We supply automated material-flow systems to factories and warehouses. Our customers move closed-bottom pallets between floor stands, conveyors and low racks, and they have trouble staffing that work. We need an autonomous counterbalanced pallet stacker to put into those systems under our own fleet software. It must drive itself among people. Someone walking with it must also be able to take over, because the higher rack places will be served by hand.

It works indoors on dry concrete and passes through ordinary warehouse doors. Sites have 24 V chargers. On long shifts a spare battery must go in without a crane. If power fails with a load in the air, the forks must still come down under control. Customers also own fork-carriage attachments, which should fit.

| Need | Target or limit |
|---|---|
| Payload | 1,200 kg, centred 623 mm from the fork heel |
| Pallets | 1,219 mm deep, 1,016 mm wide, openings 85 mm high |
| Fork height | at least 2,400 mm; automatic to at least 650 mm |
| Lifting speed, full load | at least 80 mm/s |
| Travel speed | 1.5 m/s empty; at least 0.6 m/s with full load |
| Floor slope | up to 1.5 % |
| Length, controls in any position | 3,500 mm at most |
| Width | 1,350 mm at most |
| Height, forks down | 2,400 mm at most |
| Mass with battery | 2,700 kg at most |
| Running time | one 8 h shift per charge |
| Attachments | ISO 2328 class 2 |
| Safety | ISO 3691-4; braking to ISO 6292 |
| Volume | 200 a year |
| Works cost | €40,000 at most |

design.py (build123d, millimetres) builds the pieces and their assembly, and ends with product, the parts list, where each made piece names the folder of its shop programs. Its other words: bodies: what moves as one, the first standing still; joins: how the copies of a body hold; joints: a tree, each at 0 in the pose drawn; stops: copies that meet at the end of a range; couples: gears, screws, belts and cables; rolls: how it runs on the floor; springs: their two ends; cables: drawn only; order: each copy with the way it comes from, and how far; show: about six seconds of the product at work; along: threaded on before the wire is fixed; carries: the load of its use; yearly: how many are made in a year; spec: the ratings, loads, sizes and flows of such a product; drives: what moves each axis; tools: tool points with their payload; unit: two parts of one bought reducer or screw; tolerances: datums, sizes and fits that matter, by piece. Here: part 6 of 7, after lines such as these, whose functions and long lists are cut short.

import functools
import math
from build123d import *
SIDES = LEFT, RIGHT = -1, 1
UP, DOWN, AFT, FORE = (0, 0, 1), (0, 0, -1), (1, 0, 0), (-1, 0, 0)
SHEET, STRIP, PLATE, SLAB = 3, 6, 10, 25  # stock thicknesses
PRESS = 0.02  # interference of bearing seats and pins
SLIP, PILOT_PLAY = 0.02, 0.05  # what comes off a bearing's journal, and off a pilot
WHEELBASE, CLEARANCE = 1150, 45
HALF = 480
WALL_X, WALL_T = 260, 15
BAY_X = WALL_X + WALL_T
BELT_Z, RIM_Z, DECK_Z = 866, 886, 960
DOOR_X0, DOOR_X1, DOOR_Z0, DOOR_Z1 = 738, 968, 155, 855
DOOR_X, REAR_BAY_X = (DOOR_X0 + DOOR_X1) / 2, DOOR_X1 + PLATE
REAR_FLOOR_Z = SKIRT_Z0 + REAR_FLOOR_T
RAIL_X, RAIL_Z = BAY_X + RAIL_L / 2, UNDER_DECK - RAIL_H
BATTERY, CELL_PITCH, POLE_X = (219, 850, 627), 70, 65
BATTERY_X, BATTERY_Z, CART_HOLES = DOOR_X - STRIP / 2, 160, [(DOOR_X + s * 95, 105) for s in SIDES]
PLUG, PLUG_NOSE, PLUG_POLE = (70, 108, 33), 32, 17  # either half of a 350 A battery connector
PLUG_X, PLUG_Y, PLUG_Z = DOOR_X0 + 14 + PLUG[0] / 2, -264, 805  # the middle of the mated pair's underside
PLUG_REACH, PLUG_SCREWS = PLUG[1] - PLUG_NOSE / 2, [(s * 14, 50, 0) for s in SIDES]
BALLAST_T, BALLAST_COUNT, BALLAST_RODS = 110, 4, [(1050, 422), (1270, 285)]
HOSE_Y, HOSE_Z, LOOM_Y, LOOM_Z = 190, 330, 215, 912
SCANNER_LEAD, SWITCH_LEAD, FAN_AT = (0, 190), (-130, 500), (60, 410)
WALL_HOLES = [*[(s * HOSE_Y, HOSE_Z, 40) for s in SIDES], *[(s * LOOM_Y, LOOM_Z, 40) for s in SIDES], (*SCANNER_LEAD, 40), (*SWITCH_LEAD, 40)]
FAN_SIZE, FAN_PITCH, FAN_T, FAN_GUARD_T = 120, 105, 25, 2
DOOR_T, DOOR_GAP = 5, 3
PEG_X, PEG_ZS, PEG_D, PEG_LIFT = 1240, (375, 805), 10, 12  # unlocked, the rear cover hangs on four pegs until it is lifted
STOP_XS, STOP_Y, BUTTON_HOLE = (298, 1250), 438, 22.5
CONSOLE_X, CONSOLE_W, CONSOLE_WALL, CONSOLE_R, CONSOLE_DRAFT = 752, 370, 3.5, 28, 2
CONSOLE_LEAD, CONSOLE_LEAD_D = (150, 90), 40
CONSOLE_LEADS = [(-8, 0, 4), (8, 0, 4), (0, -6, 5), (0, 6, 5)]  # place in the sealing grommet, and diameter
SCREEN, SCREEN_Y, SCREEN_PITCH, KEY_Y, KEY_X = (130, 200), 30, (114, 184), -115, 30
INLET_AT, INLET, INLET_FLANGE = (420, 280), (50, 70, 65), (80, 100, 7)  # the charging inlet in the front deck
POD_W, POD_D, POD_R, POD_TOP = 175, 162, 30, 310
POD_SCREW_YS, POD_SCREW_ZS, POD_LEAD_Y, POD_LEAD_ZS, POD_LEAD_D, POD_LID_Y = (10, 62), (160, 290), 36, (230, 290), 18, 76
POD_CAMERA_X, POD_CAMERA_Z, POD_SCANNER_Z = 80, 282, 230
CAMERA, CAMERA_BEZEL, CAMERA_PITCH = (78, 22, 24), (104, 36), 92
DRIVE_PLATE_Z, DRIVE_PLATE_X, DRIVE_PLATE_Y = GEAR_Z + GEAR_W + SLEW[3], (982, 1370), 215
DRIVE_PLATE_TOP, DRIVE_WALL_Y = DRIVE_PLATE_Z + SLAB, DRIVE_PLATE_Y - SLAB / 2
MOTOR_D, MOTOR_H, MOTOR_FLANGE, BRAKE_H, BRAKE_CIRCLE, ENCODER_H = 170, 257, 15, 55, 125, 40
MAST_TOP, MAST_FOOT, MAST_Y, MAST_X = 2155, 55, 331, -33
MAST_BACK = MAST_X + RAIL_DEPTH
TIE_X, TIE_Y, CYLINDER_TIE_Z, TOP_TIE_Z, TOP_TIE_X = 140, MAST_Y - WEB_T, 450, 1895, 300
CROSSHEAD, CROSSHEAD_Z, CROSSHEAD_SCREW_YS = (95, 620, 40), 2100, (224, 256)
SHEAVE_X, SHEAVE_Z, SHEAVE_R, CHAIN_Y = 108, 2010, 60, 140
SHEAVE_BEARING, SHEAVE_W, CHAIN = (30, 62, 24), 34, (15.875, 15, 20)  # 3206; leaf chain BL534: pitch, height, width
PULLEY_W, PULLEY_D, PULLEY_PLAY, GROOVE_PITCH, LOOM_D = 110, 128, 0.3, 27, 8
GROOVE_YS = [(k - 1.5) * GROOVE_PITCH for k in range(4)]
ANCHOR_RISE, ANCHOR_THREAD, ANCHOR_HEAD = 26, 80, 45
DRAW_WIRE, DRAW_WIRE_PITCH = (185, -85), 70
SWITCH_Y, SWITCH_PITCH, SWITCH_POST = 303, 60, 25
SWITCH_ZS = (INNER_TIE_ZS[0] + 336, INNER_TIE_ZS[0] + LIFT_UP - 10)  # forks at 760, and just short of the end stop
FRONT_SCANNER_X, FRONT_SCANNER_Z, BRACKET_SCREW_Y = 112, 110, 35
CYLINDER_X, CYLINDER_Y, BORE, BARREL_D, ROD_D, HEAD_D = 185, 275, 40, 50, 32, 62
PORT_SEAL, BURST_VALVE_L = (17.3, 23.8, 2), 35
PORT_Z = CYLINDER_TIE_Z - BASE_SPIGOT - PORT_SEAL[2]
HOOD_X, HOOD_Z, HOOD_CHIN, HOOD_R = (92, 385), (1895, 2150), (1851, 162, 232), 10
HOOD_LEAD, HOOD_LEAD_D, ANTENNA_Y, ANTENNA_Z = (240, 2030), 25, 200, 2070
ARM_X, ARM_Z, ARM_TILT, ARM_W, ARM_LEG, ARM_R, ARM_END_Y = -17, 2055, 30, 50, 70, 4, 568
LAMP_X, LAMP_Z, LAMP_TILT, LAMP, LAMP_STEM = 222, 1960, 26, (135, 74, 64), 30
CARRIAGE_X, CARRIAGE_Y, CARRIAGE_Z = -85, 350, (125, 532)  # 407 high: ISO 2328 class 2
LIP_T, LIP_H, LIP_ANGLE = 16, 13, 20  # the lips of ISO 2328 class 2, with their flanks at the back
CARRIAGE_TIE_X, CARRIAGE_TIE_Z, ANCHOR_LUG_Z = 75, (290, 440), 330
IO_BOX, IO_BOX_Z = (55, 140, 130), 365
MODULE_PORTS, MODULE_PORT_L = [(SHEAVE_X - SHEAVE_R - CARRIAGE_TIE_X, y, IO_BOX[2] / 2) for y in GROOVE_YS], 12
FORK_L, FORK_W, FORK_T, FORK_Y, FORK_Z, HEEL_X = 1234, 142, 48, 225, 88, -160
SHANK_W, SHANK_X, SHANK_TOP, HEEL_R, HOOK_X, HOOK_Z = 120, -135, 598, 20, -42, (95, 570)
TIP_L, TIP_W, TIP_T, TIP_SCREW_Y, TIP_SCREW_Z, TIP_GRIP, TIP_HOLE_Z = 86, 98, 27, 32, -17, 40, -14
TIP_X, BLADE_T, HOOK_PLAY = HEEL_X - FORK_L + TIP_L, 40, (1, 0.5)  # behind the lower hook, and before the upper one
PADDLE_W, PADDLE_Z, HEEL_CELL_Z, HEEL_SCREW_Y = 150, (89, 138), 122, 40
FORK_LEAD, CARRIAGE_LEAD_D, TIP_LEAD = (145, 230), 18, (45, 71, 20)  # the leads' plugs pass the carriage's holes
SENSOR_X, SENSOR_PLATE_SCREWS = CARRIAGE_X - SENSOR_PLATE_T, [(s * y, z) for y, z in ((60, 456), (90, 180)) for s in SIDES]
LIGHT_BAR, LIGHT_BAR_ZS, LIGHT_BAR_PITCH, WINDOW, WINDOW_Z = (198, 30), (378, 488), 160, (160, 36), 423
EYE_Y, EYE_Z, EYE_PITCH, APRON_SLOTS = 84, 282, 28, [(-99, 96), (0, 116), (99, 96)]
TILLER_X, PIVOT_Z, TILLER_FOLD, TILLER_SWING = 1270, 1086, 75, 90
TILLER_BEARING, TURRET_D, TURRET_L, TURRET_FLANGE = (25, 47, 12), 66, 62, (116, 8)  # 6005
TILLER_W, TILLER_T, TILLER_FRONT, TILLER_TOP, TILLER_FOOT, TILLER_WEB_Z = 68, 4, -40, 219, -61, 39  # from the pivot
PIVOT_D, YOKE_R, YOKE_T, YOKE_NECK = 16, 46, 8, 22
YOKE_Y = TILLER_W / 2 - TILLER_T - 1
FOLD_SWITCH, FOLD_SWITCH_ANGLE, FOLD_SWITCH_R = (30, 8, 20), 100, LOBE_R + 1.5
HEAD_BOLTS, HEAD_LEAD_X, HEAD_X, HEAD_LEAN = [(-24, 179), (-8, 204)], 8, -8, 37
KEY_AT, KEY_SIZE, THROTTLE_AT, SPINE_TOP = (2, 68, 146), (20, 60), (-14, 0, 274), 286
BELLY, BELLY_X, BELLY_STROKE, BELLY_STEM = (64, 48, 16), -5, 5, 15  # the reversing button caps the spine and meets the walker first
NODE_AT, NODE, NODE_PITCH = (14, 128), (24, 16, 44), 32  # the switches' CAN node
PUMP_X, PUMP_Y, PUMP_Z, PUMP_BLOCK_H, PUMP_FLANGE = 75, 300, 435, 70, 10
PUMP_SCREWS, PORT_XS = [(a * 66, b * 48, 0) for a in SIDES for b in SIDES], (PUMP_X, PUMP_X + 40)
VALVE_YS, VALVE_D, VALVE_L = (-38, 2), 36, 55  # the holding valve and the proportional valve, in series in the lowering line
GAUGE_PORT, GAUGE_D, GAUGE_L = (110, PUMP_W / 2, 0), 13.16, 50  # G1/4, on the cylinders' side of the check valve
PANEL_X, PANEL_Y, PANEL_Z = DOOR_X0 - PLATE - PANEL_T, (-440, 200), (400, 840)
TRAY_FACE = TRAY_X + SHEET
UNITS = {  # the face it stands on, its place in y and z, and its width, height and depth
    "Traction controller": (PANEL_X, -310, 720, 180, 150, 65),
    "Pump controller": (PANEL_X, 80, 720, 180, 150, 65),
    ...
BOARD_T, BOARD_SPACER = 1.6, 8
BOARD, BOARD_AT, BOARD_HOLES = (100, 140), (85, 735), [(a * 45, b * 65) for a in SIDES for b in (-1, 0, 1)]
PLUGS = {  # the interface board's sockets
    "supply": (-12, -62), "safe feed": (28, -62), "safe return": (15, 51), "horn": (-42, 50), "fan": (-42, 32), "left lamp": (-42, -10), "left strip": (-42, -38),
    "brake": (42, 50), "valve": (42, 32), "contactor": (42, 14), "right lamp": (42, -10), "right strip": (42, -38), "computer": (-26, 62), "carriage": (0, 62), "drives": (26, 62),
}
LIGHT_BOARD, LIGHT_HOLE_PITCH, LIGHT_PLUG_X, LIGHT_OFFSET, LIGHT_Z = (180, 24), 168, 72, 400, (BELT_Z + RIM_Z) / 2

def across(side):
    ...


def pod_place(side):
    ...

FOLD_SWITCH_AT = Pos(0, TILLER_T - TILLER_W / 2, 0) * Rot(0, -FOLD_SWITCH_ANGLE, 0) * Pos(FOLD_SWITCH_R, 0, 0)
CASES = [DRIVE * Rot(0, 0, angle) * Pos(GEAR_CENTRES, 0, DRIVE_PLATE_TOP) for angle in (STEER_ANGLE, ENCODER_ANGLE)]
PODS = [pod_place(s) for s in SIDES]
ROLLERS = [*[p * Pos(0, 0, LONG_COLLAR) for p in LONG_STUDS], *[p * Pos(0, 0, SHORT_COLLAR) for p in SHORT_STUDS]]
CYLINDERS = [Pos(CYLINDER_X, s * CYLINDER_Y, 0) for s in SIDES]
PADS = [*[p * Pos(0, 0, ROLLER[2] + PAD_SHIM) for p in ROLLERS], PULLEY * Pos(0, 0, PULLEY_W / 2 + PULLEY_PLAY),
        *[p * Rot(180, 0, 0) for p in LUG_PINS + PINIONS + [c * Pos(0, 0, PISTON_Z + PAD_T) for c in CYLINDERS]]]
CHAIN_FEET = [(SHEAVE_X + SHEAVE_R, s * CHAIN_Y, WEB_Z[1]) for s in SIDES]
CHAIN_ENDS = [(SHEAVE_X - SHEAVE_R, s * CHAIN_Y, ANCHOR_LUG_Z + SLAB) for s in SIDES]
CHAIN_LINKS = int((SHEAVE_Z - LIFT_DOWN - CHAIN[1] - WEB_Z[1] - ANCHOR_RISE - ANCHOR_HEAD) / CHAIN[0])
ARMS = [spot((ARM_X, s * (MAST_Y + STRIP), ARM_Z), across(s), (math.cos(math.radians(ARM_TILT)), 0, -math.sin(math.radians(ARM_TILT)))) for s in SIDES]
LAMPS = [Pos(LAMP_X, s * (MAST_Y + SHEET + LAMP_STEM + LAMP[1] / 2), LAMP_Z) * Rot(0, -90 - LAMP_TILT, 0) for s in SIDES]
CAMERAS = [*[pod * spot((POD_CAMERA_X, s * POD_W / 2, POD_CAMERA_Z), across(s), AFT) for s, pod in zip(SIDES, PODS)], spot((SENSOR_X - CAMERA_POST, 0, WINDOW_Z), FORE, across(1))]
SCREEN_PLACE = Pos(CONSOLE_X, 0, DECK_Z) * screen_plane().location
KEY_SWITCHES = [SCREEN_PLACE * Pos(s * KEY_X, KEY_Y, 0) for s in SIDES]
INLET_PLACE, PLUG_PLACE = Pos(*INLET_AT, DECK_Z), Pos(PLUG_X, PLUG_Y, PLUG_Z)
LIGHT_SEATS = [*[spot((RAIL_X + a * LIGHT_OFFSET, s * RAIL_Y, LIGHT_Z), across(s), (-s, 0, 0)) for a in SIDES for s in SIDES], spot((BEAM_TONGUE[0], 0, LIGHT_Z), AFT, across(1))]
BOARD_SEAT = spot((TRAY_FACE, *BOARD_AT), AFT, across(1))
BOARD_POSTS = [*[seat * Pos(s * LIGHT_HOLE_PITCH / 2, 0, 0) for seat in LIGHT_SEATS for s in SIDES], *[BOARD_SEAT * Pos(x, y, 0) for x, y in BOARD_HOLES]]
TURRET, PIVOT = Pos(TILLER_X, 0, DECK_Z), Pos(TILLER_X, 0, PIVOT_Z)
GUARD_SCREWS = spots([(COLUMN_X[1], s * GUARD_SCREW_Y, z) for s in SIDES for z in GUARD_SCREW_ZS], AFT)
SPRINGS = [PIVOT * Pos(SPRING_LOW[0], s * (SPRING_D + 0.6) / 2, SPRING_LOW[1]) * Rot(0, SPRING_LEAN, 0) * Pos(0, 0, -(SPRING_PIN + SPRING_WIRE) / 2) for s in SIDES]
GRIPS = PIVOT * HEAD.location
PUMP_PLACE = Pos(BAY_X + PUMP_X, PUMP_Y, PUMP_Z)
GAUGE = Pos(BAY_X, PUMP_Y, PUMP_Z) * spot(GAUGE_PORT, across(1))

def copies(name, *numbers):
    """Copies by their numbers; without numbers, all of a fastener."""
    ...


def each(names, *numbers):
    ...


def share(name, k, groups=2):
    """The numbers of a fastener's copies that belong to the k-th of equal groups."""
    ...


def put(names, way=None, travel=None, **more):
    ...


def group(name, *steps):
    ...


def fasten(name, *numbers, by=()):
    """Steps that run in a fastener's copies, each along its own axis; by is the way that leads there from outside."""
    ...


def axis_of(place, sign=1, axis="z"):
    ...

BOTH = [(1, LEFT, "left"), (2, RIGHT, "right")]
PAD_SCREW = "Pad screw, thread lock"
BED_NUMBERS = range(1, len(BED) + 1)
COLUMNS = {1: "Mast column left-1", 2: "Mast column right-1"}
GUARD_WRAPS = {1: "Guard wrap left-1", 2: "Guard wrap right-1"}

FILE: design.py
def roller_steps(k):
    way = axis_of(ROLLERS[k - 1])
    return [put(each("Guide roller inner ring, Guide roller", k), way, 30), put(f"Pad shim-{k}", way, 10), *pad_steps(k, 10)]


def wheel_steps(k, s):
    out, inward = across(s), across(-s)
    rings = "Wheel bearing inner ring, Wheel bearing outer ring"
    return [group(f"load wheel {k}", put(f"Wheel hub-{k}"), put(f"Load tyre-{k}", out, 105), put(each(rings, 2 * k - 1), inward, 40), put(f"Wheel spacer-{k}", out, 70), put(each(rings, 2 * k), out, 40)),
            put(f"@load wheel {k}", out, 110), put(f"Axle locknut-{k}", out, 25), put(f"Hub cap-{k}", out, 10), *fasten("Hub cap screw", *share("Hub cap screw", k))]

def guard_steps(k, s):
    out = axis_of(PODS[k - 1], axis="x")
    return [group(f"scanner guard {k}", put(GUARD_WRAPS[k]), put(copies("Camera weld nut", 2 * k - 1, 2 * k), axis_of(CAMERAS[k - 1], -1), 10), put(f"Guard back-{k}", UP, 240), put(f"Guard floor-{k}", DOWN, 50), put(f"Safety scanner-{k}", UP, 190), *fasten("Rear scanner screw", *share("Rear scanner screw", k)),
                  put(f"Depth camera-{k}", axis_of(CAMERAS[k - 1]), 30), *fasten("Camera screw", 2 * k - 1, 2 * k), put(f"Guard lid-{k}", UP, 10), *fasten("Guard lid screw", *share("Guard lid screw", k))),
            put(f"@scanner guard {k}", out, 100), *fasten("Guard screw", *share("Guard screw", k), by=[[0, -150 * s, 0], [0, 0, 900]]),
            put(copies("Guard lead bush", 2 * k - 1, 2 * k), axis_of(PODS[k - 1], -1, "x"), 25)]


def cylinder_steps(k):
    return [group(f"piston {k}", put(f"Piston-{k}"), put(f"Piston seal-{k}", DOWN, 20), put(f"Thrust pad-{k + 13}", DOWN, 10), *fasten(PAD_SCREW, k + 13), put(f"Piston guide ring-{k}", in_place="wound"), put(f"Piston rod-{k}", UP, 30)),
            group(f"cylinder {k}", put(f"Cylinder barrel-{k}"), put(f"Cylinder base-{k}", DOWN, 20), put(f"Cylinder collar-{k}", UP, 20), put(f"@piston {k}", UP, 1450), put(f"Cylinder gland-{k}", UP, 280), put(f"Rod wiper-{k}", UP, 185))]


def sheave_steps(k, s):
    return [group(f"sheave {k}", put(f"Chain sheave-{k}"), put(each("Sheave bearing inner ring, Sheave bearing outer ring", k), across(s), 35), put(f"Sheave spacer-{2 * k - 1}", across(-s), 10), put(f"Sheave spacer-{2 * k}", across(s), 10)),
            put(f"@sheave {k}", DOWN, 120)]


def pad_steps(k, travel):
    return [put(f"Thrust pad-{k}", axis_of(PADS[k - 1]), travel), *fasten(PAD_SCREW, k)]


def fork_steps(k, s):
    own = lambda name: fasten(name, *share(name, k))
    return [group(f"fork {k}", put(f"Fork-{k}"), put(copies("Pad shim", 7 + 2 * k, 8 + 2 * k), DOWN, 10), put(f"Fork sleeve-{k}", FORE, HEEL_X - TIP_X + 10), *own("Sleeve screw"), put(f"Fork tip-{k}", FORE, 20), *own("Fork tip screw"), put(f"Tip sensor-{k}", FORE, 55),
                  put(f"Heel band-{k}", FORE, 60), *own("Band screw"), put(f"Heel sensor-{k}", FORE, 30), *own("Heel sensor screw"), put(f"Heel paddle-{k}", FORE, 45), *own("Paddle screw"))]


def door_steps(k, s):
    out, inward = across(s), across(-s)
    own = lambda name: fasten(name, *share(name, k))
    return [group(f"door {k}", put(f"Battery door-{k}"), *[put(each("Hinge door leaf, Hinge frame leaf", n), out, 20) for n in (2 * k - 1, 2 * k)], *own("Door leaf screw"), put(f"Door handle-{k}", out, 15), *own("Handle screw"),
                  put(each("Latch housing, Latch barrel", k), out, 20), put(f"Latch nut-{k}", inward, 15), put(f"Latch cam-{k}", inward, 10), *fasten("Cam screw", k)),
            put(f"@door {k}", turn={"at": [DOOR_X0, s * (HALF - DOOR_T), 0], "axis": [0, 0, s], "angle": 12}, path=[[15, 3 * s, 0], [0, 80 * s, 0]]), *own("Frame leaf screw")]


def board_steps(board, posts):
    way = axis_of(BOARD_POSTS[posts[0] - 1])
    return [put(copies("Board post", *posts), way, 10), put(board, way, 10), *fasten("Board screw", *posts)]


def raised(height):
    """The inner mast at this height, with the idlers that chains and cables turn on the way."""
    return {"lift": height, **dict.fromkeys(("left sheave", "right sheave", "cable pulley"), round(math.degrees(-height / SHEAVE_R)))}


def on_face(face):
    return [f"{name}-1" for name in UNITS if UNITS[name][0] == face]


OUT_OF_BAY = [[170, 0, 0], [0, 30, 0], [0, 0, 900]]
ORDER = [
    # the frame is welded, then painted
    put("Floor-1"), put(copies("Battery bearer", 1, 2), UP, 120), put(each("Front bulkhead, Rear bulkhead", 1), UP, 120), put(copies("Battery guide", 1, 2), FORE, 20), put("Front wall-1", FORE, 50), put("Rear floor-1", AFT, 50), put(copies("Drive wall", 1, 2), UP, 50),
    *[step for k, s, _ in BOTH for step in (put(f"Cheek-{k}", FORE, 50), put(f"Stub axle-{k}", across(s), 30), put(f"Trunnion seat-{k}", UP, 150), put(f"Side plate-{k}", across(s), 50), put(f"Door stop-{k}", across(s), 20),
                                            put(f"Sill-{k}", UP, 50), put(f"Fender-{k}", across(s), 110), put(f"Deck rail-{k}", UP, 110))],
    put("Skirt-1", AFT, 220),
    *[step for k, s, _ in BOTH for step in wheel_steps(k, s) + guard_steps(k, s)],
    put(copies("Anti-tip pad", 1, 2), DOWN, 18), put("Rating plate-1", across(LEFT), 10), *fasten("Rating plate screw"), *[put(each("Battery roller axle, Battery roller", k), UP, 60) for k in BED_NUMBERS],
    *[put(copies("Ballast slab", n, n + BALLAST_COUNT), path=[[0, 0, max(5, 320 - REAR_FLOOR_Z - (n - 1) * BALLAST_T)], [450, 0, 0]]) for n in range(1, BALLAST_COUNT + 1)],
    *fasten("Ballast rod"), *fasten("Ballast nut"),
    # drive and steering unit
    group("traction motor", put(each("Traction motor stator, Traction motor rotor", 1)), put("Gearbox input shaft-1", DOWN, 40)),  # the press's anvil takes the rotor's free end, before brake and encoder cover it
    group("drive unit", put("Drive plate-1"), put(each("Slewing bearing outer ring, Slewing bearing inner ring", 1), DOWN, 20), *fasten("Slewing ring screw"),
          put(each("Steering motor, Steering motor shaft", 1), UP, 100), put(each("Steering encoder, Steering encoder shaft", 1), UP, 100), *fasten("Steering flange screw"),
          put(copies("Steering pinion", 1, 2), DOWN, 40), put(copies("Thrust pad", 12, 13), DOWN, 10), *fasten(PAD_SCREW, 12, 13), put("Steering gear-1", DOWN, 45),
          put(each("Gearbox housing, Gearbox layshaft, Gearbox output shaft", 1), DOWN, 110), put("@traction motor", UP, 440), *fasten("Traction motor screw"),
          put("Traction brake-1", UP, 90), *fasten("Brake screw"), put("Traction encoder-1", UP, 40), *fasten("Traction encoder screw"), put("Drive wheel-1", across(-1), 60), *fasten("Wheel bolt")),
    put("@drive unit", UP, 970), *fasten("Drive plate screw"),
    # pump and electronics
    group("pump unit", put("Pump valve block-1"), put("Pump motor-1", UP, 20), put("Oil tank-1", DOWN, 20), *fasten("Pump flange screw"), put("Pressure sensor-1", across(1), 15)),
    put("@pump unit", path=[[110, -80, 0], [0, 0, 900]]), *fasten("Pump screw", by=[[270, 0, 0], [0, -60, 0], [0, 0, 900]]),
    put(copies("Wall grommet", *range(1, len(WALL_HOLES) + 1)), FORE, 25), put("Loom grommet-1", FORE, 25), put(copies("Edge trim", 1, 2), UP, 110),
    put("Fan guard-1", path=[[30, 0, 0], *OUT_OF_BAY]), put(["Fan-1", *on_face(BAY_X)], path=[[30, 0, 0], *OUT_OF_BAY]), *fasten("Fan screw", by=OUT_OF_BAY), *fasten("Horn screw", by=OUT_OF_BAY), put(copies("Tray mount", 1, 2, 3, 4), AFT, 20),
    group("power panel", put("Power panel-1"), put(on_face(PANEL_X), FORE, 20), *fasten("Power unit screw")),
    put("@power panel", path=[[-20, 100, 0], [0, 0, 570]]), *fasten("Panel screw"),
    group("computer tray", put("Computer tray-1"), *fasten("Tray weld nut"), put(on_face(TRAY_FACE), AFT, 25), *fasten("Tray unit screw"), *board_steps("Interface board-1", range(11, 11 + len(BOARD_HOLES)))),
    put("@computer tray", path=[[150, 0, 0], [0, 80, 0], [0, 0, 410]]), *fasten("Tray screw", by=OUT_OF_BAY),
    put("Plug bracket-1", path=[[30, 0, 0], [0, 0, 200]]), *fasten("Plug bracket screw"), put(each("Battery socket, Battery plug", 1), path=[[0, 0, 5], [0, 100, 0], [0, 0, 200]]), *fasten("Plug screw"),
    *[step for k in (1, 2, 3, 4) for step in board_steps(f"Light board-{k}", (2 * k - 1, 2 * k))],
    # the mast is built lying down on a line of its own
    *[group(f"stud seat {k}", put(f"Stud seat-{k}"), put(f"Short stud-{k}", across(s), 20)) for k, s, _ in BOTH],
    *[group(f"inner rail {k}", put(f"Inner rail-{k}"), put(f"@stud seat {k}", across(s), 45), put(f"Carriage stop-{k}", across(-s), 35)) for k, s, _ in BOTH],
    group("inner mast", put("@inner rail 1"), put(copies("Inner tie", 1, 2, 3), AFT, 20), put("@inner rail 2", FORE, 30), *roller_steps(3), *roller_steps(4), put("Switch magnet-1", across(-1), 20), *fasten("Magnet screw")),
    *[step for k, s, _ in BOTH for step in fork_steps(k, s)],
    group("carriage", put("Carriage plate-1"), put(copies("Roller plate", 1, 2), AFT, 30), put(copies("Anchor lug", 1, 2), AFT, 100), put("Carriage tie-1", AFT, 30),
          *[put(copies("Short stud", 2 * k + 1, 2 * k + 2), across(s), 20) for k, s, _ in BOTH], *[step for k in (5, 6, 7, 8) for step in roller_steps(k)],
          group("sensor unit", put("Sensor plate-1"), put(each("Light bar, Pallet sensor", 1, 2), FORE, 20), *fasten("Carriage sensor screw"), put([*each("Housing post, Camera post", 1, 2), *copies("Apron post", 1, 2, 3, 4)], FORE, 15),
                put("Depth camera-3", FORE, 30), *fasten("Camera screw", 5, 6), put(each("Sensor housing, Carriage apron", 1), FORE, 55), *fasten("Carriage cover screw")),
          put("@sensor unit", FORE, 60), *fasten("Sensor plate screw"), put("Load top sensor-1", UP, 20), *fasten("Top sensor screw"),
          put("Carriage module-1", UP, 360), *fasten("Module screw"), put(copies("Cord grip", 1, 2, 3, 4), UP, 15), put(copies("Fork lead bush", 1, 2), AFT, 160), *[put(f"@fork {k}", across(s), 200) for k, s, _ in BOTH], put(copies("Fork latch", 1, 2), UP, 55), *fasten("Fork stop screw"),
          put(copies("Anchor lock nut", 3, 4), UP, 20), put(copies("Chain anchor", 1, 2), UP, 100), *fasten("Anchor nut", 3, 4)),
    *cylinder_steps(1), *cylinder_steps(2),
    group("crosshead", put("Crosshead-1"), put([*copies("Crosshead leg", 1, 2), *copies("Sheave lug", 1, 2, 3, 4)], DOWN, 20),
          *sheave_steps(2, RIGHT), put("Pulley spacer-1", DOWN, 60), put("Cable pulley-1", DOWN, 120), put("Pulley pin-1", across(RIGHT), 300), *pad_steps(11, 70), *pad_steps(9, 10),
          *sheave_steps(1, LEFT), put("Sheave pin-1", across(LEFT), 150), *pad_steps(10, 70), put("Circlip-1", across(RIGHT), 10),
          *fasten("Chain keeper screw"), put("Chain keeper nut-1", across(LEFT), 20), put("Chain keeper nut-2", across(RIGHT), 20), put("Draw wire eye-1", DOWN, 15)),
    *[group(f"camera arm {k}", put(f"Arm foot-{k}"), put(f"Camera arm-{k}", across(s), 20), put(f"Mast camera-{k}", across(s), 110), *fasten("Mast camera screw", *share("Mast camera screw", k))) for k, s, _ in BOTH],
    group("mast hood", put("Mast hood-1"), *[step for k, s, _ in BOTH for step in (put(f"Hood grommet-{k}", across(s), 10), put(f"Lamp stem-{k}", across(s), 10), put([f"Blue lamp-{k}", *copies("Blue lamp lens", 2 * k - 1, 2 * k)], across(s), 10))], *fasten("Lamp screw"),
          put(copies("Antenna", 1, 2), AFT, 55), put(copies("Panel nut", 5, 6), FORE, 55)),
    group("mast", put("Outer rail left-1"), put("Mast gusset-1", AFT, 20), put(each("Mast foot, Cylinder tie, Anchor tie, Top tie", 1), AFT, 120), put("Mast gusset-2", across(1), 30), put("Outer rail right-1", FORE, 30),
          *[put(f"Long stud-{k}", across(-s), 20) for k, s, _ in BOTH],
          *[put([f"Trunnion-{k}", *copies("Column bar", 3 * k - 2, 3 * k - 1, 3 * k)], across(s), 30) for k, s, _ in BOTH], *roller_steps(1), *roller_steps(2),
          put(copies("Switch post", 1, 2, 3, 4), AFT, 15), put(copies("Height switch", 1, 2), AFT, 20), *fasten("Height switch screw"), put("Height encoder-1", AFT, 100), *fasten("Height encoder screw"),
          put(copies("Spring eye", 1, 2, 3, 4), UP, 15), put(copies("Cable spring", 1, 2, 3, 4), in_place="opened"), put(copies("Cable grip", 1, 2, 3, 4), in_place="threaded"),
          put("@inner mast", DOWN, 2130), put("@carriage", DOWN, 620),
          *[put(f"@cylinder {k}", UP, 1750) for k in (1, 2)], put(copies("Cylinder locknut", 1, 2), DOWN, 20), put(copies("Port seal", 1, 2), DOWN, 10), put(copies("Hose burst valve", 1, 2), DOWN, 20), put(copies("Breather", 1, 2), AFT, 15),
          put(copies("Anchor lock nut", 1, 2), UP, 20), put(copies("Lift chain", 1, 2), UP, 100), *fasten("Anchor nut", 1, 2), put("@crosshead", UP, 240), *fasten("Crosshead screw"), *fasten("Leg screw"), *fasten("Rod screw"),
          group("front scanner", put("Scanner bracket-1"), put("Safety scanner-3", FORE, 20), *fasten("Front scanner screw")), put("@front scanner", DOWN, 180), *fasten("Scanner bracket screw"),
          *[step for k, s, _ in BOTH for step in (group(f"column {k}", put(COLUMNS[k]), put(copies("Column weld nut", *share("Column weld nut", k)), FORE, 10)), put(f"@column {k}", across(s), 100))], *fasten("Column screw"),
          put("Mast guard-1", AFT, 20), put(copies("Mast guard washer", *range(1, len(GUARD_SCREWS) + 1)), AFT, 10), *fasten("Mast guard screw"),
          put("@mast hood", AFT, 230), *fasten("Hood screw"), *[put(f"@camera arm {k}", across(s), 20) for k, s, _ in BOTH], *fasten("Arm foot screw")),
    put("@mast", path=[[0, 0, 40], [-400, 0, 0]]), put(copies("Trunnion cap", 1, 2), UP, 80), *[step for k, s, _ in BOTH for step in fasten("Trunnion screw", *share("Trunnion screw", k), by=[[0, 0, 15], [0, 150 * s, 0]])],
    put(copies("Mast shim", 1, 2), UP, 80), *fasten("Mast foot screw", by=[[170, 0, 0], [0, -30, 0], [0, 0, 900]]),
    # battery, doors, covers, decks and tiller
    put("Battery-1", across(-1), 920), *[put(f"Battery stop-{k}", across(s), 60) for k, s, _ in BOTH], *fasten("Battery stop screw"), *door_steps(1, LEFT), *door_steps(2, RIGHT),
    group("rear cover", put("Rear cover-1"), *[put(copies("Cover peg", 2 * k - 1, 2 * k), across(s), 15) for k, s, _ in BOTH]),
    put("@rear cover", path=[[0, 0, PEG_LIFT + 0.5], [280, 0, 0]]), *[step for k, s, _ in BOTH for step in (put(f"Corner hatch-{k}", across(s), 130), put(f"Cover lock-{k}", across(s), 20))],
    group("rear deck", put("Rear deck-1"), put(each("Deck rim, Tiller beam", 1), DOWN, 20), put("Rear lens-1", DOWN, 30), *board_steps("Light board-5", (9, 10)), put(copies("Emergency stop button", 3, 4), UP, 55), put(copies("Panel nut", 3, 4), DOWN, 100)),
    put("@rear deck", UP, 110), *fasten("Deck screw", 7, 8, 9, 10),
    group("console", put("Console-1"), put(each("Touch screen, Mode key switch, Main key switch", 1), axis_of(SCREEN_PLACE), 55), *fasten("Screen screw"), *fasten("Screen nut"), put(copies("Panel nut", 7, 8), axis_of(SCREEN_PLACE, -1), 55)),
    group("front deck", put("Front deck-1"), put(copies("Side lens", 1, 2), DOWN, 30), put(each("Deck grommet, Console seal", 1), UP, 10), put(copies("Emergency stop button", 1, 2), UP, 55), put(copies("Panel nut", 1, 2), DOWN, 100), put("@console", UP, 20), *fasten("Console screw"),
          put("Charging inlet-1", UP, 75), *fasten("Inlet screw")),
    put("@front deck", UP, 110), *fasten("Deck screw", 1, 2, 3, 4, 5, 6), put("Filler cap-1", UP, 20),
    group("tiller spindle", put("Tiller spindle-1"), put("Swing lug-1", AFT, 30), put(copies("Tiller yoke", 1, 2), UP, 20), put("Tiller cowl-1", FORE, 70), *fasten("Spring pin")),
    group("turret", put("Turret housing-1"), put(each("Turret bearing inner ring, Turret bearing outer ring", 1), UP, 30), put("Turret spacer-1", DOWN, 65), put(each("Turret bearing inner ring, Turret bearing outer ring", 2), DOWN, 20),
          put("Wave spring-1", UP, 10), put("Friction ring-1", UP, 10), put("@tiller spindle", UP, 130), put("Spindle locknut-1", DOWN, 55), put(each("Tiller angle sensor, Angle sensor rotor", 1), DOWN, 55), *fasten("Angle sensor screw"), *fasten("Rotor set screw")),
    put("@turret", UP, 120), *fasten("Turret screw"), put(copies("Stop bush", 1, 2), UP, 20), *fasten("Stop bush screw"),
    group("tiller arm", put("Tiller arm left-1"), put("Tiller arm right-1", across(1), 20), put("Fold switch-1", AFT, 90), *fasten("Fold switch screw")),
    put(each("Tiller pivot, Tiller stop", 1), across(-1), 70), put("@tiller arm", UP, 120), *fasten("Pivot screw, thread lock"),
    put(copies("Tiller spring", 1, 2), axis_of(SPRINGS[0]), 200), put("Tiller spacer-1", AFT, 80), *fasten("Spacer screw"), put("Tiller node-1", AFT, 60), *fasten("Node screw"),
    put([*each("Tiller head, Reversing button", 1), *each("Lift key, Throttle wheel", 1, 2)], UP, 60), *fasten("Head bolt"), *fasten("Head nut"),
]


def cable(d, finish, *way):
    """A lead along these corners, each rounded to 3.2 diameters or to its fourth number.

    A lone number is an x at which the lead crosses the front bay. A body's name holds from the next corner's bend on.
    """
    body, corners = "frame", []
    for item, following in zip(way, [*way[1:], None]):
        if isinstance(item, str):
            body = item
        elif isinstance(item, (int, float)):
            a, b = corners[-1][1], Vector(*tuple(following)[:3])
            knee = [(a.Y, b.Z)] if min(abs(b.Y - a.Y), abs(b.Z - a.Z)) > 7 * d else []
            corners += [(body, Vector(item, y, z), 3.2 * d) for y, z in [(a.Y, a.Z), *knee, (b.Y, b.Z)]]
        else:
            corners.append((body, Vector(*tuple(item)[:3]), (*item, 3.2 * d)[3]))
    ways = [(b[1] - a[1]).normalized() for a, b in zip(corners, corners[1:])]
    through = []
    for (former, *_), (body, point, r), a, b in zip([corners[0], *corners], corners, [ways[0], *ways], [*ways, ways[-1]]):
        reach = r * math.tan(math.radians(a.get_angle(b)) / 2)
        for mark in [(former, point - a * reach, a)] * (reach > 0.1) + [(body, point + b * reach, b)]:
            through += [mark] if not through or (mark[1] - through[-1][1]).length > 0.1 else []
    return {"d": d, "finish": finish, "through": [[body, [round(v, 2) for v in point], [round(v, 4) for v in way]] for body, point, way in through]}


def terminal(name, y=0, z=0):
    x, y0, z0, _, _, depth = UNITS[name]
    return x - depth if x == PANEL_X else x + depth, y0 + y, z0 + z


def at(place, *points):
    return [tuple((place * Pos(p)).position) for p in points]


def socket(name):
    return at(BOARD_SEAT, (*PLUGS[name], BOARD_SPACER + BOARD_T))[0]


def light_plug(k, end):
    """The socket on one end of a light board, and the bend above it."""
    return at(LIGHT_SEATS[k - 1], *[(end * LIGHT_PLUG_X, 0, BOARD_SPACER + BOARD_T + z) for z in (0, 15)])


def to_drive_unit(y):
    """Over the battery bay, then down the steering axis in a free loop."""
    return [(REAR_BAY_X, y, MOTOR_LANE_Z), "steering", (WHEELBASE, y, MOTOR_LANE_Z, 120)]


def over_pulley(y):
    up, down, top = SHEAVE_X + SHEAVE_R, SHEAVE_X - SHEAVE_R, SHEAVE_Z + SHEAVE_R
    return ["inner mast", (up, y, SHEAVE_Z), (up, y, top, SHEAVE_R), (down, y, top, SHEAVE_R), "carriage"]


def from_guard(side, z, lane):
    """From a scanner guard, up behind the skirt and forward over the battery bay."""
    start, inside = at(pod_place(side), (PLATE, side * POD_LEAD_Y, z), (-lane, side * POD_LEAD_Y, z))
    return [start, inside, (*inside[:2], 600 + 3 * lane), (1060, side * (240 - lane), LANE_Z), (REAR_BAY_X, side * (240 - lane), LANE_Z)]


def up_the_mast(side, y, z):
    return [(LOOM_X, side * (LOOM_Y + y), LOOM_Z), (LOOM_X, side * (LOOM_Y + y), z)]


def from_battery(side, z, *way):
    """From the pole on this side, over the cells and round into the plug."""
    pole, x = (BATTERY_X + POLE_X, side * 5.5 * CELL_PITCH), PLUG_X - side * PLUG_POLE
    return [(*pole, POLE_Z), (*pole, z), *[(*corner, z) for corner in way[:-1]], (x, way[-1], PLUG_LEAD_Z), (x, PLUG_Y - PLUG_REACH, PLUG_LEAD_Z)]


def from_socket(side, run):
    x, y = PLUG_X - side * PLUG_POLE, PLUG_Y + PLUG_REACH
    return [(x, y, PLUG_LEAD_Z), (x, y + run, PLUG_LEAD_Z), (x, y + run, LANE_Z)]


def from_console(place, depth, k, drop):
    """From the back of a device on the console, down through a hole of the console's seal."""
    x, y, _ = CONSOLE_LEADS[k]
    return [*at(place, (0, 0, -depth), (0, 0, -depth - 25)), *[(CONSOLE_X + CONSOLE_LEAD[0] + x, CONSOLE_LEAD[1] + y, DECK_Z + z) for z in (30, -drop)]]


def from_inlet(x, y, drop):
    return at(INLET_PLACE, (x, y, -INLET[2]), (x, y, -INLET[2] - drop))


def to_cylinder(k):
    return at(CYLINDERS[k - 1], (0, 0, HOSE_Z), (0, 0, PORT_Z - BURST_VALVE_L))


def to_cable_grip(y):
    """Slack from the front wall, past the spring and up into the grip."""
    x = SHEAVE_X + SHEAVE_R
    return [(LOOM_X, y, LOOM_Z), (LOOM_X, y, LOOM_Z + 62), (x, y, LOOM_Z + 100), (x, y, LOOM_Z + 260)]


RED, BLACK_LEAD, ORANGE, TEAL, GREY_LEAD, YELLOW = "#a3201c rubber", "black rubber", "#c77a1e rubber", "#1f8a8f rubber", "#85858c rubber", "#d8b41e rubber"
LANE_Z, MOTOR_LANE_Z, UNDER_RAIL, LOOM_X = 900, 935, RAIL_Z - 22, 218
TRACTION_DRIVE, PUMP_DRIVE, STEERING_DRIVE, SAFETY = "Traction controller", "Pump controller", "Steering controller", "Safety controller"
POLE_Z, PLUG_LEAD_Z, MOTOR_TOP = BATTERY_Z + BATTERY[2] - 5, PLUG_Z + PLUG[2] / 2, DRIVE_PLATE_Z + MOTOR_H + BRAKE_H
MODULE_X, MODULE_Z = CARRIAGE_TIE_X - IO_BOX[0], (IO_BOX_Z - IO_BOX[2] / 2, IO_BOX_Z + IO_BOX[2] / 2)
SLEEVE_LEAD_Y, NODE_Y = FORK_Y - SHANK_W / 2 - 4, TILLER_W / 2 - TILLER_T - NODE[1]
HEAD_LEADS = [  # a switch's lead through the tiller head, its place in the neck, and its height on the node
    *[([(KEY_AT[0], s * KEY_AT[1], z) for z in (KEY_AT[2] - 11, 92)] + [(2, s * 4, 58)], 3, s * 3, 136 + 6 * s) for s in SIDES],
    *[([(THROTTLE_AT[0], s * y, THROTTLE_AT[2]) for y in (12, 3)] + [(-12, s * 3, 250), (-2, s * 3, 130), (-2, s * 3, 58)], -1, s * 3, 124 + 6 * s) for s in SIDES],
    ([(BELLY_X, 0, z) for z in (SPINE_TOP + BELLY_STROKE - BELLY_STEM, 260)] + [(1, 0, 235), (1, 0, 58)], 1, 0, 112),
]

# Supply rails
#   Battery, 24 V, 300 A fuse, 50 mm2: plug, main fuse, main contactor, then the traction (250 A) and pump (300 A) controllers, and through an 80 A fuse the steering controller.
#   Charge, 24 V 80 A, 25 mm2: from an outside charger by the inlet and a 100 A fuse to the battery's side of the contactor.
#   Key, 24 V, 10 A fuse: the main key switch feeds the three controllers' logic and precharge, and enables the converter. With the key off, all of them are off.
#   Control, 24 V 16 A, isolated: 20 A fuse and converter, then computer, network switch, safety controller and interface board.
#     On the board, behind its 10 A fuse, each socket has a fuse of its own: horn and carriage 2 A; fan, lamps and strips 0.5 A.
#   Safe, 24 V 2.7 A, 3.5 A fuse: brake (2 A fuse), holding valve (1.5 A) and contactor coil (1 A), each with a 26 V clamp for a fast drop-out.
#     One relay of the safety controller opens its feed and the other its return, by separate sockets and cables, so that no single short keeps the brake off. Each is tried at every start.
#   Logic, 5 V 0.2 A: on the interface board.
# Leads of the battery, charge and key rails, traction motor and pump motor are single cores; the others have two cores or more. Plugs, lugs and cable ties are left out
# Drivers and inputs
#   Traction motor: traction controller, three 35 mm2 phases. Its encoder: one output to the same controller, the other by its own cable to the safety controller.
#   Steering motor and its own encoder: steering controller, one hybrid cable. Pump motor: pump controller, two 50 mm2 leads.
#   Proportional lowering valve: the pump controller's valve output. It meters 0.5 to 7.5 l/min at any load, with ramps; the holding valve opens before it and shuts after it.
#   Contactor coil, brake, holding valve, horn, fan, blue lamps and light strips: a low-side switch each on the interface board.
#   Stop buttons, mode key, tiller node with the fold switch, tiller angle, traction, steering and height encoders, height switches, pressure sensor, slope, the inlet's pilot
#   and the contactor's mirror contact: two-channel inputs of the safety controller.
#   A stop has two channels: the safety controller takes the torque off all three controllers by their own leads, then opens the safe rail, so that the contactor drops
#   without load, the brake closes and the holding valve shuts. It starts again only if the mirror contact has closed and the controllers have precharged.
#   Scanners: supply and safe outputs at the safety controller, data to the network switch. Cameras, screen, antennas and inertial sensor: computer.
#   Carriage camera, light bars and the seven payload sensors: carriage module, by four cables over the middle pulley.
# Limits that the safety controller keeps
#   Slope: the truck is rated for 1.7 %. Past 2.5 % it stops, and only backs off at 0.2 m/s. With 1,200 kg, forks downhill, the one braked wheel keeps its grip (0.6) to 5.6 %.
#   Load, read while lifting steadily; each truck's limits are set with test weights. At a mast efficiency of 0.88, 1,200 kg take 139 bar, and the relief valve opens at 160.
#     Over 150 bar (1,320 kg): no lifting past 100 mm, and no travel. Under 15 bar while lowering (the forks have landed and the chains go slack): both valves shut.
#     Over 86 bar (600 kg): 1.0 m/s tail first and 0.7 m/s forks first, since the load takes weight off the braked wheel. Forks first, the motor slows it at 0.35 m/s2, within the
#     wheel's grip on 1.7 %; an emergency stop takes 0.62 m on the level (ISO 6292 allows 0.65) and 0.82 m on 1.7 %.
#   The scanners' field follows the speed: in the direction of travel it reaches 1.2 m past truck, forks and load up to 1.0 m/s, and 1.8 m above that.
#     In a turn the rear scanners' fields also cover the strip that their guards sweep, about 110 mm beyond the body's turning circle.
#   Height, from the draw-wire encoder, which the switch at 760 mm checks each time that it is passed; if they disagree, the forks count as raised.
#     Over 760 mm: by hand only, at 0.2 m/s and with ramps of 0.2 m/s2. With 1,200 kg at 2,700 the truck then carries 73 J, and it takes 224 J or 0.85 m/s2 to tip it.
#     500 to 760 mm: 0.4 m/s. Under 340 mm, where carriage or pallet hide the front scanner's field: 0.3 m/s, and only to pick or set down.
#     In automatic running the forks go down past 340 mm only after that scanner has found the way to the pallet, or the place for it, clear.
#   With a sensor of carriage or forks unplugged: by hand only.
#   By hand: the brake closes unless the tiller is in its drive zone. A plug in the charging inlet: no travel.
CABLES = [
    # battery, charge and key rails
    cable(12, BLACK_LEAD, *from_battery(LEFT, PLUG_LEAD_Z, -425)),
    cable(12, RED, *from_battery(RIGHT, PLUG_LEAD_Z + 18, (BATTERY_X + 15, -250), (BATTERY_X + 15, -455), -455)),
    cable(12, RED, *from_socket(RIGHT, 42), 564, terminal("Main fuse", -30, 20)),
    cable(12, BLACK_LEAD, *from_socket(LEFT, 62), 606, terminal(TRACTION_DRIVE, 25, 55)),
    cable(9, RED, *from_inlet(-12, -15, 45), 560, terminal("Main fuse", 0, 24)),
    cable(9, BLACK_LEAD, *from_inlet(12, 0, 32), 616, terminal(PUMP_DRIVE, 55, -55)),
    cable(4, YELLOW, *from_inlet(0, 25, 18), 554, terminal(SAFETY, 24, 24)),
    cable(4, RED, *from_console(KEY_SWITCHES[1] * Pos(-4, 0, 0), 50, 0, 32), 622, terminal("Main fuse", 0, -26)),
    cable(4, RED, *from_console(KEY_SWITCHES[1] * Pos(4, 0, 0), 50, 1, 50), 634, terminal(PUMP_DRIVE, -10, 60)),
    cable(4, RED, terminal(PUMP_DRIVE, 15, -60), 636, terminal("Converter", 15, 38)),
    cable(4, RED, terminal(PUMP_DRIVE, -55, -8), 610, terminal(TRACTION_DRIVE, 55, -8)),
    cable(4, RED, terminal(TRACTION_DRIVE, -62, -60), 636, terminal(STEERING_DRIVE, -50, 40)),
    cable(12, RED, terminal("Main fuse", 30, 20), 604, terminal("Main contactor", 15, -18)),
    cable(12, RED, terminal("Main contactor", -15, 15), 604, terminal(TRACTION_DRIVE, 50, 25)),
    cable(12, RED, terminal("Main contactor", 15, 15), 604, terminal(PUMP_DRIVE, -50, 25)),
    cable(12, BLACK_LEAD, terminal(TRACTION_DRIVE, 25, -50), 588, terminal(PUMP_DRIVE, -50, -50)),
    cable(9, BLACK_LEAD, terminal(TRACTION_DRIVE, -25, -50), 614, terminal(STEERING_DRIVE, -25, 30)),
    cable(8, RED, terminal("Main contactor", 0, -2), 578, terminal("Main fuse", 0, -2)),
    cable(8, RED, terminal("Main fuse", -30, -24), 620, terminal(STEERING_DRIVE, 25, 30)),
    cable(6, RED, terminal("Main fuse", 30, -24), 639, terminal("Converter", -50, 20)),
    cable(6, BLACK_LEAD, terminal(PUMP_DRIVE, -25, -55), 628, terminal("Converter", -25, 35)),
    # motors, brake and encoders
    *[cable(10, ORANGE, terminal(TRACTION_DRIVE, 20 * k - 40, 55), 574 + 14 * k, *to_drive_unit(14 * k), (WHEELBASE, 14 * k, 778), (WHEELBASE - 110, 14 * k, 778), (WHEELBASE - 110, 14 * k, DRIVE_PLATE_Z + 225)) for k in (-1, 0, 1)],
    cable(6, GREY_LEAD, terminal(TRACTION_DRIVE, -60, 10), 552, *to_drive_unit(-28), (WHEELBASE, -28, 790), (WHEELBASE, -15, 760), (WHEELBASE, -15, MOTOR_TOP + ENCODER_H)),
    cable(6, YELLOW, terminal(SAFETY, -24, -8), 502, *to_drive_unit(-38), (WHEELBASE, -38, 795), (WHEELBASE + 13, -20, 762), (WHEELBASE + 13, -20, MOTOR_TOP + ENCODER_H)),
    cable(6, BLACK_LEAD, socket("brake"), 402, *to_drive_unit(28), (WHEELBASE, 28, 790), (WHEELBASE + 29, 50, 750), (WHEELBASE + 29, 50, MOTOR_TOP)),
    cable(9, ORANGE, *at(CASES[0], (0, 0, 290), (0, 0, LANE_Z - DRIVE_PLATE_TOP)), 540, terminal(STEERING_DRIVE, 25)),
    *[cable(12, finish, terminal(PUMP_DRIVE, 40 + 16 * s, 20 - 30 * s), 594 + 10 * s, *at(PUMP_PLACE, (30 * s, 0, 380 - 15 * s), (30 * s, 0, PUMP_BLOCK_H / 2 + 254))) for s, finish in zip(SIDES, (BLACK_LEAD, RED))],
    cable(6, YELLOW, *at(CASES[1], (0, 0, 70), (0, 0, LANE_Z - DRIVE_PLATE_TOP)), 480, terminal(SAFETY, 40, 40)),
    # control rail and buses
    cable(7, RED, terminal("Converter", -20, -30), 530, terminal("Computer", 60, -80)),
    cable(5, RED, terminal("Converter", 0, -10), 520, terminal("Network switch", 38, -32)),
    cable(5, RED, terminal("Converter", 20, 10), 512, terminal(SAFETY, 40, -40)),
    cable(7, RED, terminal("Converter", 45, 30), 504, socket("supply")),
    cable(6, YELLOW, terminal(SAFETY, 40, -24), 394, socket("safe feed")),
    cable(6, YELLOW, terminal(SAFETY, 24, -8), 388, socket("safe return")),
    cable(5, GREY_LEAD, terminal("Computer", 75, -5), 410, socket("computer")),
    cable(5, GREY_LEAD, socket("drives"), 560, terminal(PUMP_DRIVE, 0, -20)),
    cable(5, GREY_LEAD, terminal(PUMP_DRIVE, -20, -20), 572, terminal(TRACTION_DRIVE, 0, -20)),
    cable(5, GREY_LEAD, terminal(TRACTION_DRIVE, -50, -20), 630, terminal(STEERING_DRIVE, -50)),
    cable(5, YELLOW, terminal(STEERING_DRIVE, 0, -30), 496, terminal(SAFETY, -40, -40)),
    cable(5, YELLOW, terminal(TRACTION_DRIVE, -30, 10), 508, terminal(SAFETY, -40, 8)),
    cable(5, YELLOW, terminal(PUMP_DRIVE, -20, 20), 458, terminal(SAFETY, 40, 8)),
    cable(4, YELLOW, terminal("Main contactor", 0, 25), 534, terminal(SAFETY, -8, 24)),
    cable(5, YELLOW, *at(GAUGE, (0, 0, GAUGE_L), (0, 0, GAUGE_L + 20)), 542, terminal(SAFETY, 24, -24)),
    cable(6, TEAL, terminal("Computer", 75, -50), 396, terminal("Network switch", -38, 30)),
    cable(6, TEAL, terminal(SAFETY, 0, -40), 390, terminal("Network switch", 0, 30)),
    cable(4, GREY_LEAD, terminal("Inertial sensor"), 418, terminal("Computer", 75, -92)),
    cable(4, YELLOW, terminal("Inertial sensor", -10, 10), 446, terminal(SAFETY, -20, -40)),
    cable(5, BLACK_LEAD, socket("contactor"), 548, terminal("Main contactor", -15, -18)),
    *[cable(5, BLACK_LEAD, start, x, (BAY_X + 2 * PUMP_X + VALVE_L, PUMP_Y + y, PUMP_Z)) for start, x, y in zip((socket("valve"), terminal(PUMP_DRIVE, 62, 20)), (524, 570), VALVE_YS)],
    cable(4, BLACK_LEAD, socket("horn"), 424, terminal("Horn")),
    cable(3, BLACK_LEAD, socket("fan"), 340, (BAY_X + FAN_GUARD_T + FAN_T, FAN_AT[0], FAN_AT[1] + FAN_SIZE / 2 - 1.5)),
    # stop buttons, console and tiller
    *[cable(5, YELLOW, (STOP_XS[0], s * STOP_Y, DECK_Z - 50), (STOP_XS[0], s * STOP_Y, UNDER_RAIL + 8), 430, terminal(SAFETY, 40 * s, 24)) for s in SIDES],
    *[cable(5, YELLOW, (STOP_XS[1], s * STOP_Y, DECK_Z - 50), (STOP_XS[1], s * STOP_Y, UNDER_RAIL), (STOP_XS[1], s * 295, UNDER_RAIL), (1100, s * 295, LANE_Z - 20), 488, terminal(SAFETY, 24 * s, 40)) for s in SIDES],
    cable(5, YELLOW, *from_console(KEY_SWITCHES[0], 50, 2, 40), 494, terminal(SAFETY, 8, 40)),
    cable(5, GREY_LEAD, *from_console(SCREEN_PLACE * Pos(0, SCREEN_Y, 0), 30, 3, 40), 498, terminal("Computer", 75, -20)),
    *[cable(2.5, BLACK_LEAD, "tiller", *at(GRIPS, *start), *at(PIVOT, (HEAD_LEAD_X + x, y, TILLER_TOP + 14), (HEAD_LEAD_X + x, y, z), (HEAD_LEAD_X + x, NODE_Y, z))) for start, x, y, z in HEAD_LEADS],
    cable(2.5, BLACK_LEAD, "tiller", *at(PIVOT * FOLD_SWITCH_AT, *[(FOLD_SWITCH[0] + x, FOLD_SWITCH[1] / 2, 0) for x in (0, 12)]), *at(PIVOT, *[(NODE_AT[0] + 6, y, 112) for y in (-YOKE_Y + 3, NODE_Y)])),
    cable(6, YELLOW, "tiller", *at(PIVOT, (NODE_AT[0], NODE_Y + 8, NODE_AT[1] - NODE[2] / 2), (NODE_AT[0], NODE_Y + 8, 92), (HEAD_LEAD_X, 0, 45)), "tiller swivel", *at(PIVOT, (PIVOT_D, 0, 0), (0, 0, -60)), "frame", (TILLER_X, 0, RAIL_Z - 10), (TILLER_X, 0, 820), (TILLER_X, 130, 820),
          (1100, 130, LANE_Z - 10), 454, terminal(SAFETY, -8, 40)),
    cable(5, YELLOW, *at(TURRET, (0, TURRET_D / 2, -TURRET_L - 18), (0, 115, -TURRET_L - 18)), 448, terminal(SAFETY, 24, 8)),
    # scanners and the guards' cameras
    *[cable(6, TEAL, *from_guard(s, POD_LEAD_ZS[0] - 3.2, 41), 442, terminal("Network switch", 24 * s, 0)) for s in SIDES],
    *[cable(6, YELLOW, *from_guard(s, POD_LEAD_ZS[0] + 3.2, 34), 474, terminal(SAFETY, 40 * s, -8)) for s in SIDES],
    *[cable(5, GREY_LEAD, *at(pod_place(s), (POD_CAMERA_X - 20, s * (POD_W / 2 - CAMERA[2] + 1), POD_LEAD_ZS[1] - 4), (POD_CAMERA_X - 20, s * POD_LEAD_Y, POD_LEAD_ZS[1] - 4), (PLATE + 5, s * POD_LEAD_Y, POD_LEAD_ZS[1])),
            *from_guard(s, POD_LEAD_ZS[1], 28)[1:], 436, terminal("Computer", 30 + 15 * s, -20)) for s in SIDES],
    *[cable(6, finish, (FRONT_SCANNER_X, 4 * s, FRONT_SCANNER_Z), 170, (WALL_X, SCANNER_LEAD[0] + 4 * s, SCANNER_LEAD[1]), x, end)
      for s, finish, x, end in ((LEFT, TEAL, 372, terminal("Network switch", 0, -32)), (RIGHT, YELLOW, 406, terminal(SAFETY, 20, -40)))],

    # light strip
    *[cable(4, BLACK_LEAD, socket(f"{hand} strip"), 384, (*light_plug(k, s)[1][:2], UNDER_RAIL - 6), *light_plug(k, s)[::-1]) for k, s, hand in BOTH],
    *[cable(4, BLACK_LEAD, *light_plug(k, -s), *light_plug(k + 2, s)[::-1]) for k, s, _ in BOTH],
    cable(4, BLACK_LEAD, *light_plug(4, -1), *[(*light_plug(k, end)[1][:2], RAIL_Z - 12) for k, end in ((4, -1), (5, 1))], *light_plug(5, 1)[::-1]),
    # mast head
    *[cable(6, GREY_LEAD, terminal("Computer", 15 * s - 45, -20), 404 + 4 * s, *up_the_mast(s, -8, HOOD_LEAD[1] - 3), *[(HOOD_LEAD[0] - 4, s * y, HOOD_LEAD[1] - 3) for y in (300, MAST_Y + STRIP + 18)],
            *at(arm, (120, 0, 18), (40, 0, 18), (40, 0, 112), (120, 0, 135), (120, 0, 218), (ARM_LEG + 4 + SHEET, 0, 218))) for s, arm in zip(SIDES, ARMS)],
    *[cable(5, BLACK_LEAD, socket(f"{hand} lamp"), 378, *up_the_mast(s, 8, HOOD_LEAD[1] + 2), *[(HOOD_LEAD[0] + 3, s * y, HOOD_LEAD[1] + 2) for y in (300, MAST_Y + 14)], *at(LAMPS[k - 1], (50, 0, -62), (50, 0, -LAMP[2] / 2))) for k, s, hand in BOTH],
    *[cable(4, BLACK_LEAD, terminal("Computer", 15 * s - 45, -50), 416 + 3 * s, *up_the_mast(s, 0, ANTENNA_Z), *[(HOOD_X[1] - x, s * ANTENNA_Y, ANTENNA_Z) for x in (85, 50)]) for s in SIDES],
    # lift: hoses, chains, height sensing and the cables to the carriage
    cable(13, BLACK_LEAD, (BAY_X + PORT_XS[0], PUMP_Y - 80, PUMP_Z), (BAY_X + PORT_XS[0], -HOSE_Y, PUMP_Z), (BAY_X + PORT_XS[0], -HOSE_Y, HOSE_Z), (CYLINDER_X, -HOSE_Y, HOSE_Z), *to_cylinder(1)),
    cable(13, BLACK_LEAD, (BAY_X + PORT_XS[1], PUMP_Y - 80, PUMP_Z), (BAY_X + PORT_XS[1], HOSE_Y - 25, PUMP_Z), (BAY_X + PORT_XS[1], HOSE_Y, HOSE_Z), (CYLINDER_X, HOSE_Y, HOSE_Z), *to_cylinder(2)),
    *[cable(CHAIN[1], "blackened steel", (*foot[:2], foot[2] + ANCHOR_RISE + ANCHOR_HEAD + CHAIN_LINKS * CHAIN[0] + CHAIN[1] / 2), *over_pulley(foot[1]), (*end[:2], end[2] + ANCHOR_RISE + ANCHOR_HEAD)) for foot, end in zip(CHAIN_FEET, CHAIN_ENDS)],
    cable(1.5, "steel", (*DRAW_WIRE, CYLINDER_TIE_Z + 92), "inner mast", (*DRAW_WIRE, CROSSHEAD_Z - 14)),
    cable(6, YELLOW, (200, DRAW_WIRE[1] - 26, SWITCH_LEAD[1] + 5), (200, SWITCH_LEAD[0] - 5, SWITCH_LEAD[1] + 5), 466, terminal(SAFETY, -24, -24)),
    *[cable(5, YELLOW, *[(MAST_BACK + SWITCH_POST + 10, -SWITCH_Y, z - drop) for drop in (40, 55)], *[(100 + 3 * s, -SWITCH_Y - 7, h) for h in (z - 100, SWITCH_LEAD[1] + 5 * s)], (225, -SWITCH_Y - 7, SWITCH_LEAD[1] + 5 * s),
            (225, SWITCH_LEAD[0] + 7, SWITCH_LEAD[1] + 5 * s), 457 + 3 * s, terminal(SAFETY, 8 * s, -16)) for s, z in zip(SIDES, SWITCH_ZS)],
    *[cable(LOOM_D, finish, start, x, *to_cable_grip(y), *over_pulley(y), (SHEAVE_X - SHEAVE_R, y, MODULE_Z[1] - MODULE_PORT_L))
      for y, finish, start, x in zip(GROOVE_YS, (GREY_LEAD, GREY_LEAD, TEAL, ORANGE), (terminal("Computer", 60, -50), terminal(SAFETY, -24, 8), terminal("Network switch", 38, 30), socket("carriage")), (424, 400, 412, 345))],
    # on the carriage
    *[cable(4, BLACK_LEAD, "carriage", (MODULE_X, 0, z), (SENSOR_X, 0, z)) for z in (LIGHT_BAR_ZS[0], WINDOW_Z)],
    cable(4, BLACK_LEAD, "carriage", (MODULE_X + 10, 0, MODULE_Z[1]), (MODULE_X + 10, 0, LIGHT_BAR_ZS[1]), (SENSOR_X, 0, LIGHT_BAR_ZS[1])),
    cable(4, BLACK_LEAD, "carriage", (MODULE_X + 10, -27, MODULE_Z[1]), (MODULE_X + 10, -27, CARRIAGE_Z[1] + 10), (CARRIAGE_X + LIP_T / 2 + 12, -27, CARRIAGE_Z[1] + 10)),
    *[cable(4, BLACK_LEAD, "carriage", (MODULE_X, s * 55, MODULE_Z[0] + 20), -20, (SENSOR_X, s * EYE_Y, EYE_Z)) for s in SIDES],
    *[cable(3, BLACK_LEAD, "carriage", (MODULE_X + 10, s * 55, MODULE_Z[0]), *[(x, s * y, FORK_LEAD[1] + 2) for x, y in ((MODULE_X + 10, 55), (-20, FORK_LEAD[0] + 2), (-100, FORK_LEAD[0] + 2))], (-100, s * (FORK_LEAD[0] + 2), TIP_LEAD[1]),
            (-130, s * SLEEVE_LEAD_Y, TIP_LEAD[1]), (TIP_X + TIP_LEAD[0], s * SLEEVE_LEAD_Y, TIP_LEAD[1]), *[(x, s * FORK_Y, FORK_Z + TIP_HOLE_Z) for x in (TIP_X + TIP_LEAD[0] - 2, TIP_X - TIP_L + 50)]) for s in SIDES],
    *[cable(3, BLACK_LEAD, "carriage", (MODULE_X + 20, s * 55, MODULE_Z[0]), *[(x, s * y, FORK_LEAD[1] - 2) for x, y in ((MODULE_X + 20, 55), (-12, FORK_LEAD[0] - 2), (-108, FORK_LEAD[0] - 2))],
            (-108, s * (SLEEVE_LEAD_Y - 2), HEEL_CELL_Z - 8), (SHANK_X, s * (SLEEVE_LEAD_Y - 2), HEEL_CELL_Z - 8)) for s in SIDES],
]


def fits(nominal, drawn, limits, *heights):
    """Round faces about a piece's own axis, with ISO limits on their nominal size."""
    return {"general": "ISO 2768-mK", "features": [{"at": [0, 0, z], "d": drawn, "size": [round(nominal + limit - drawn, 3) for limit in limits], "ra": 1.6} for z in heights]}


def seat_n7(bearing, *heights):
    return fits(bearing[1], bearing[1] - PRESS, (-0.039, -0.009) if bearing[1] > 50 else (-0.033, -0.008), *heights)


def journal_g7(bearing, *heights):
    return fits(bearing[0], bearing[0] - SLIP, (-0.034, -0.009) if bearing[0] > 30 else (-0.028, -0.007), *heights)
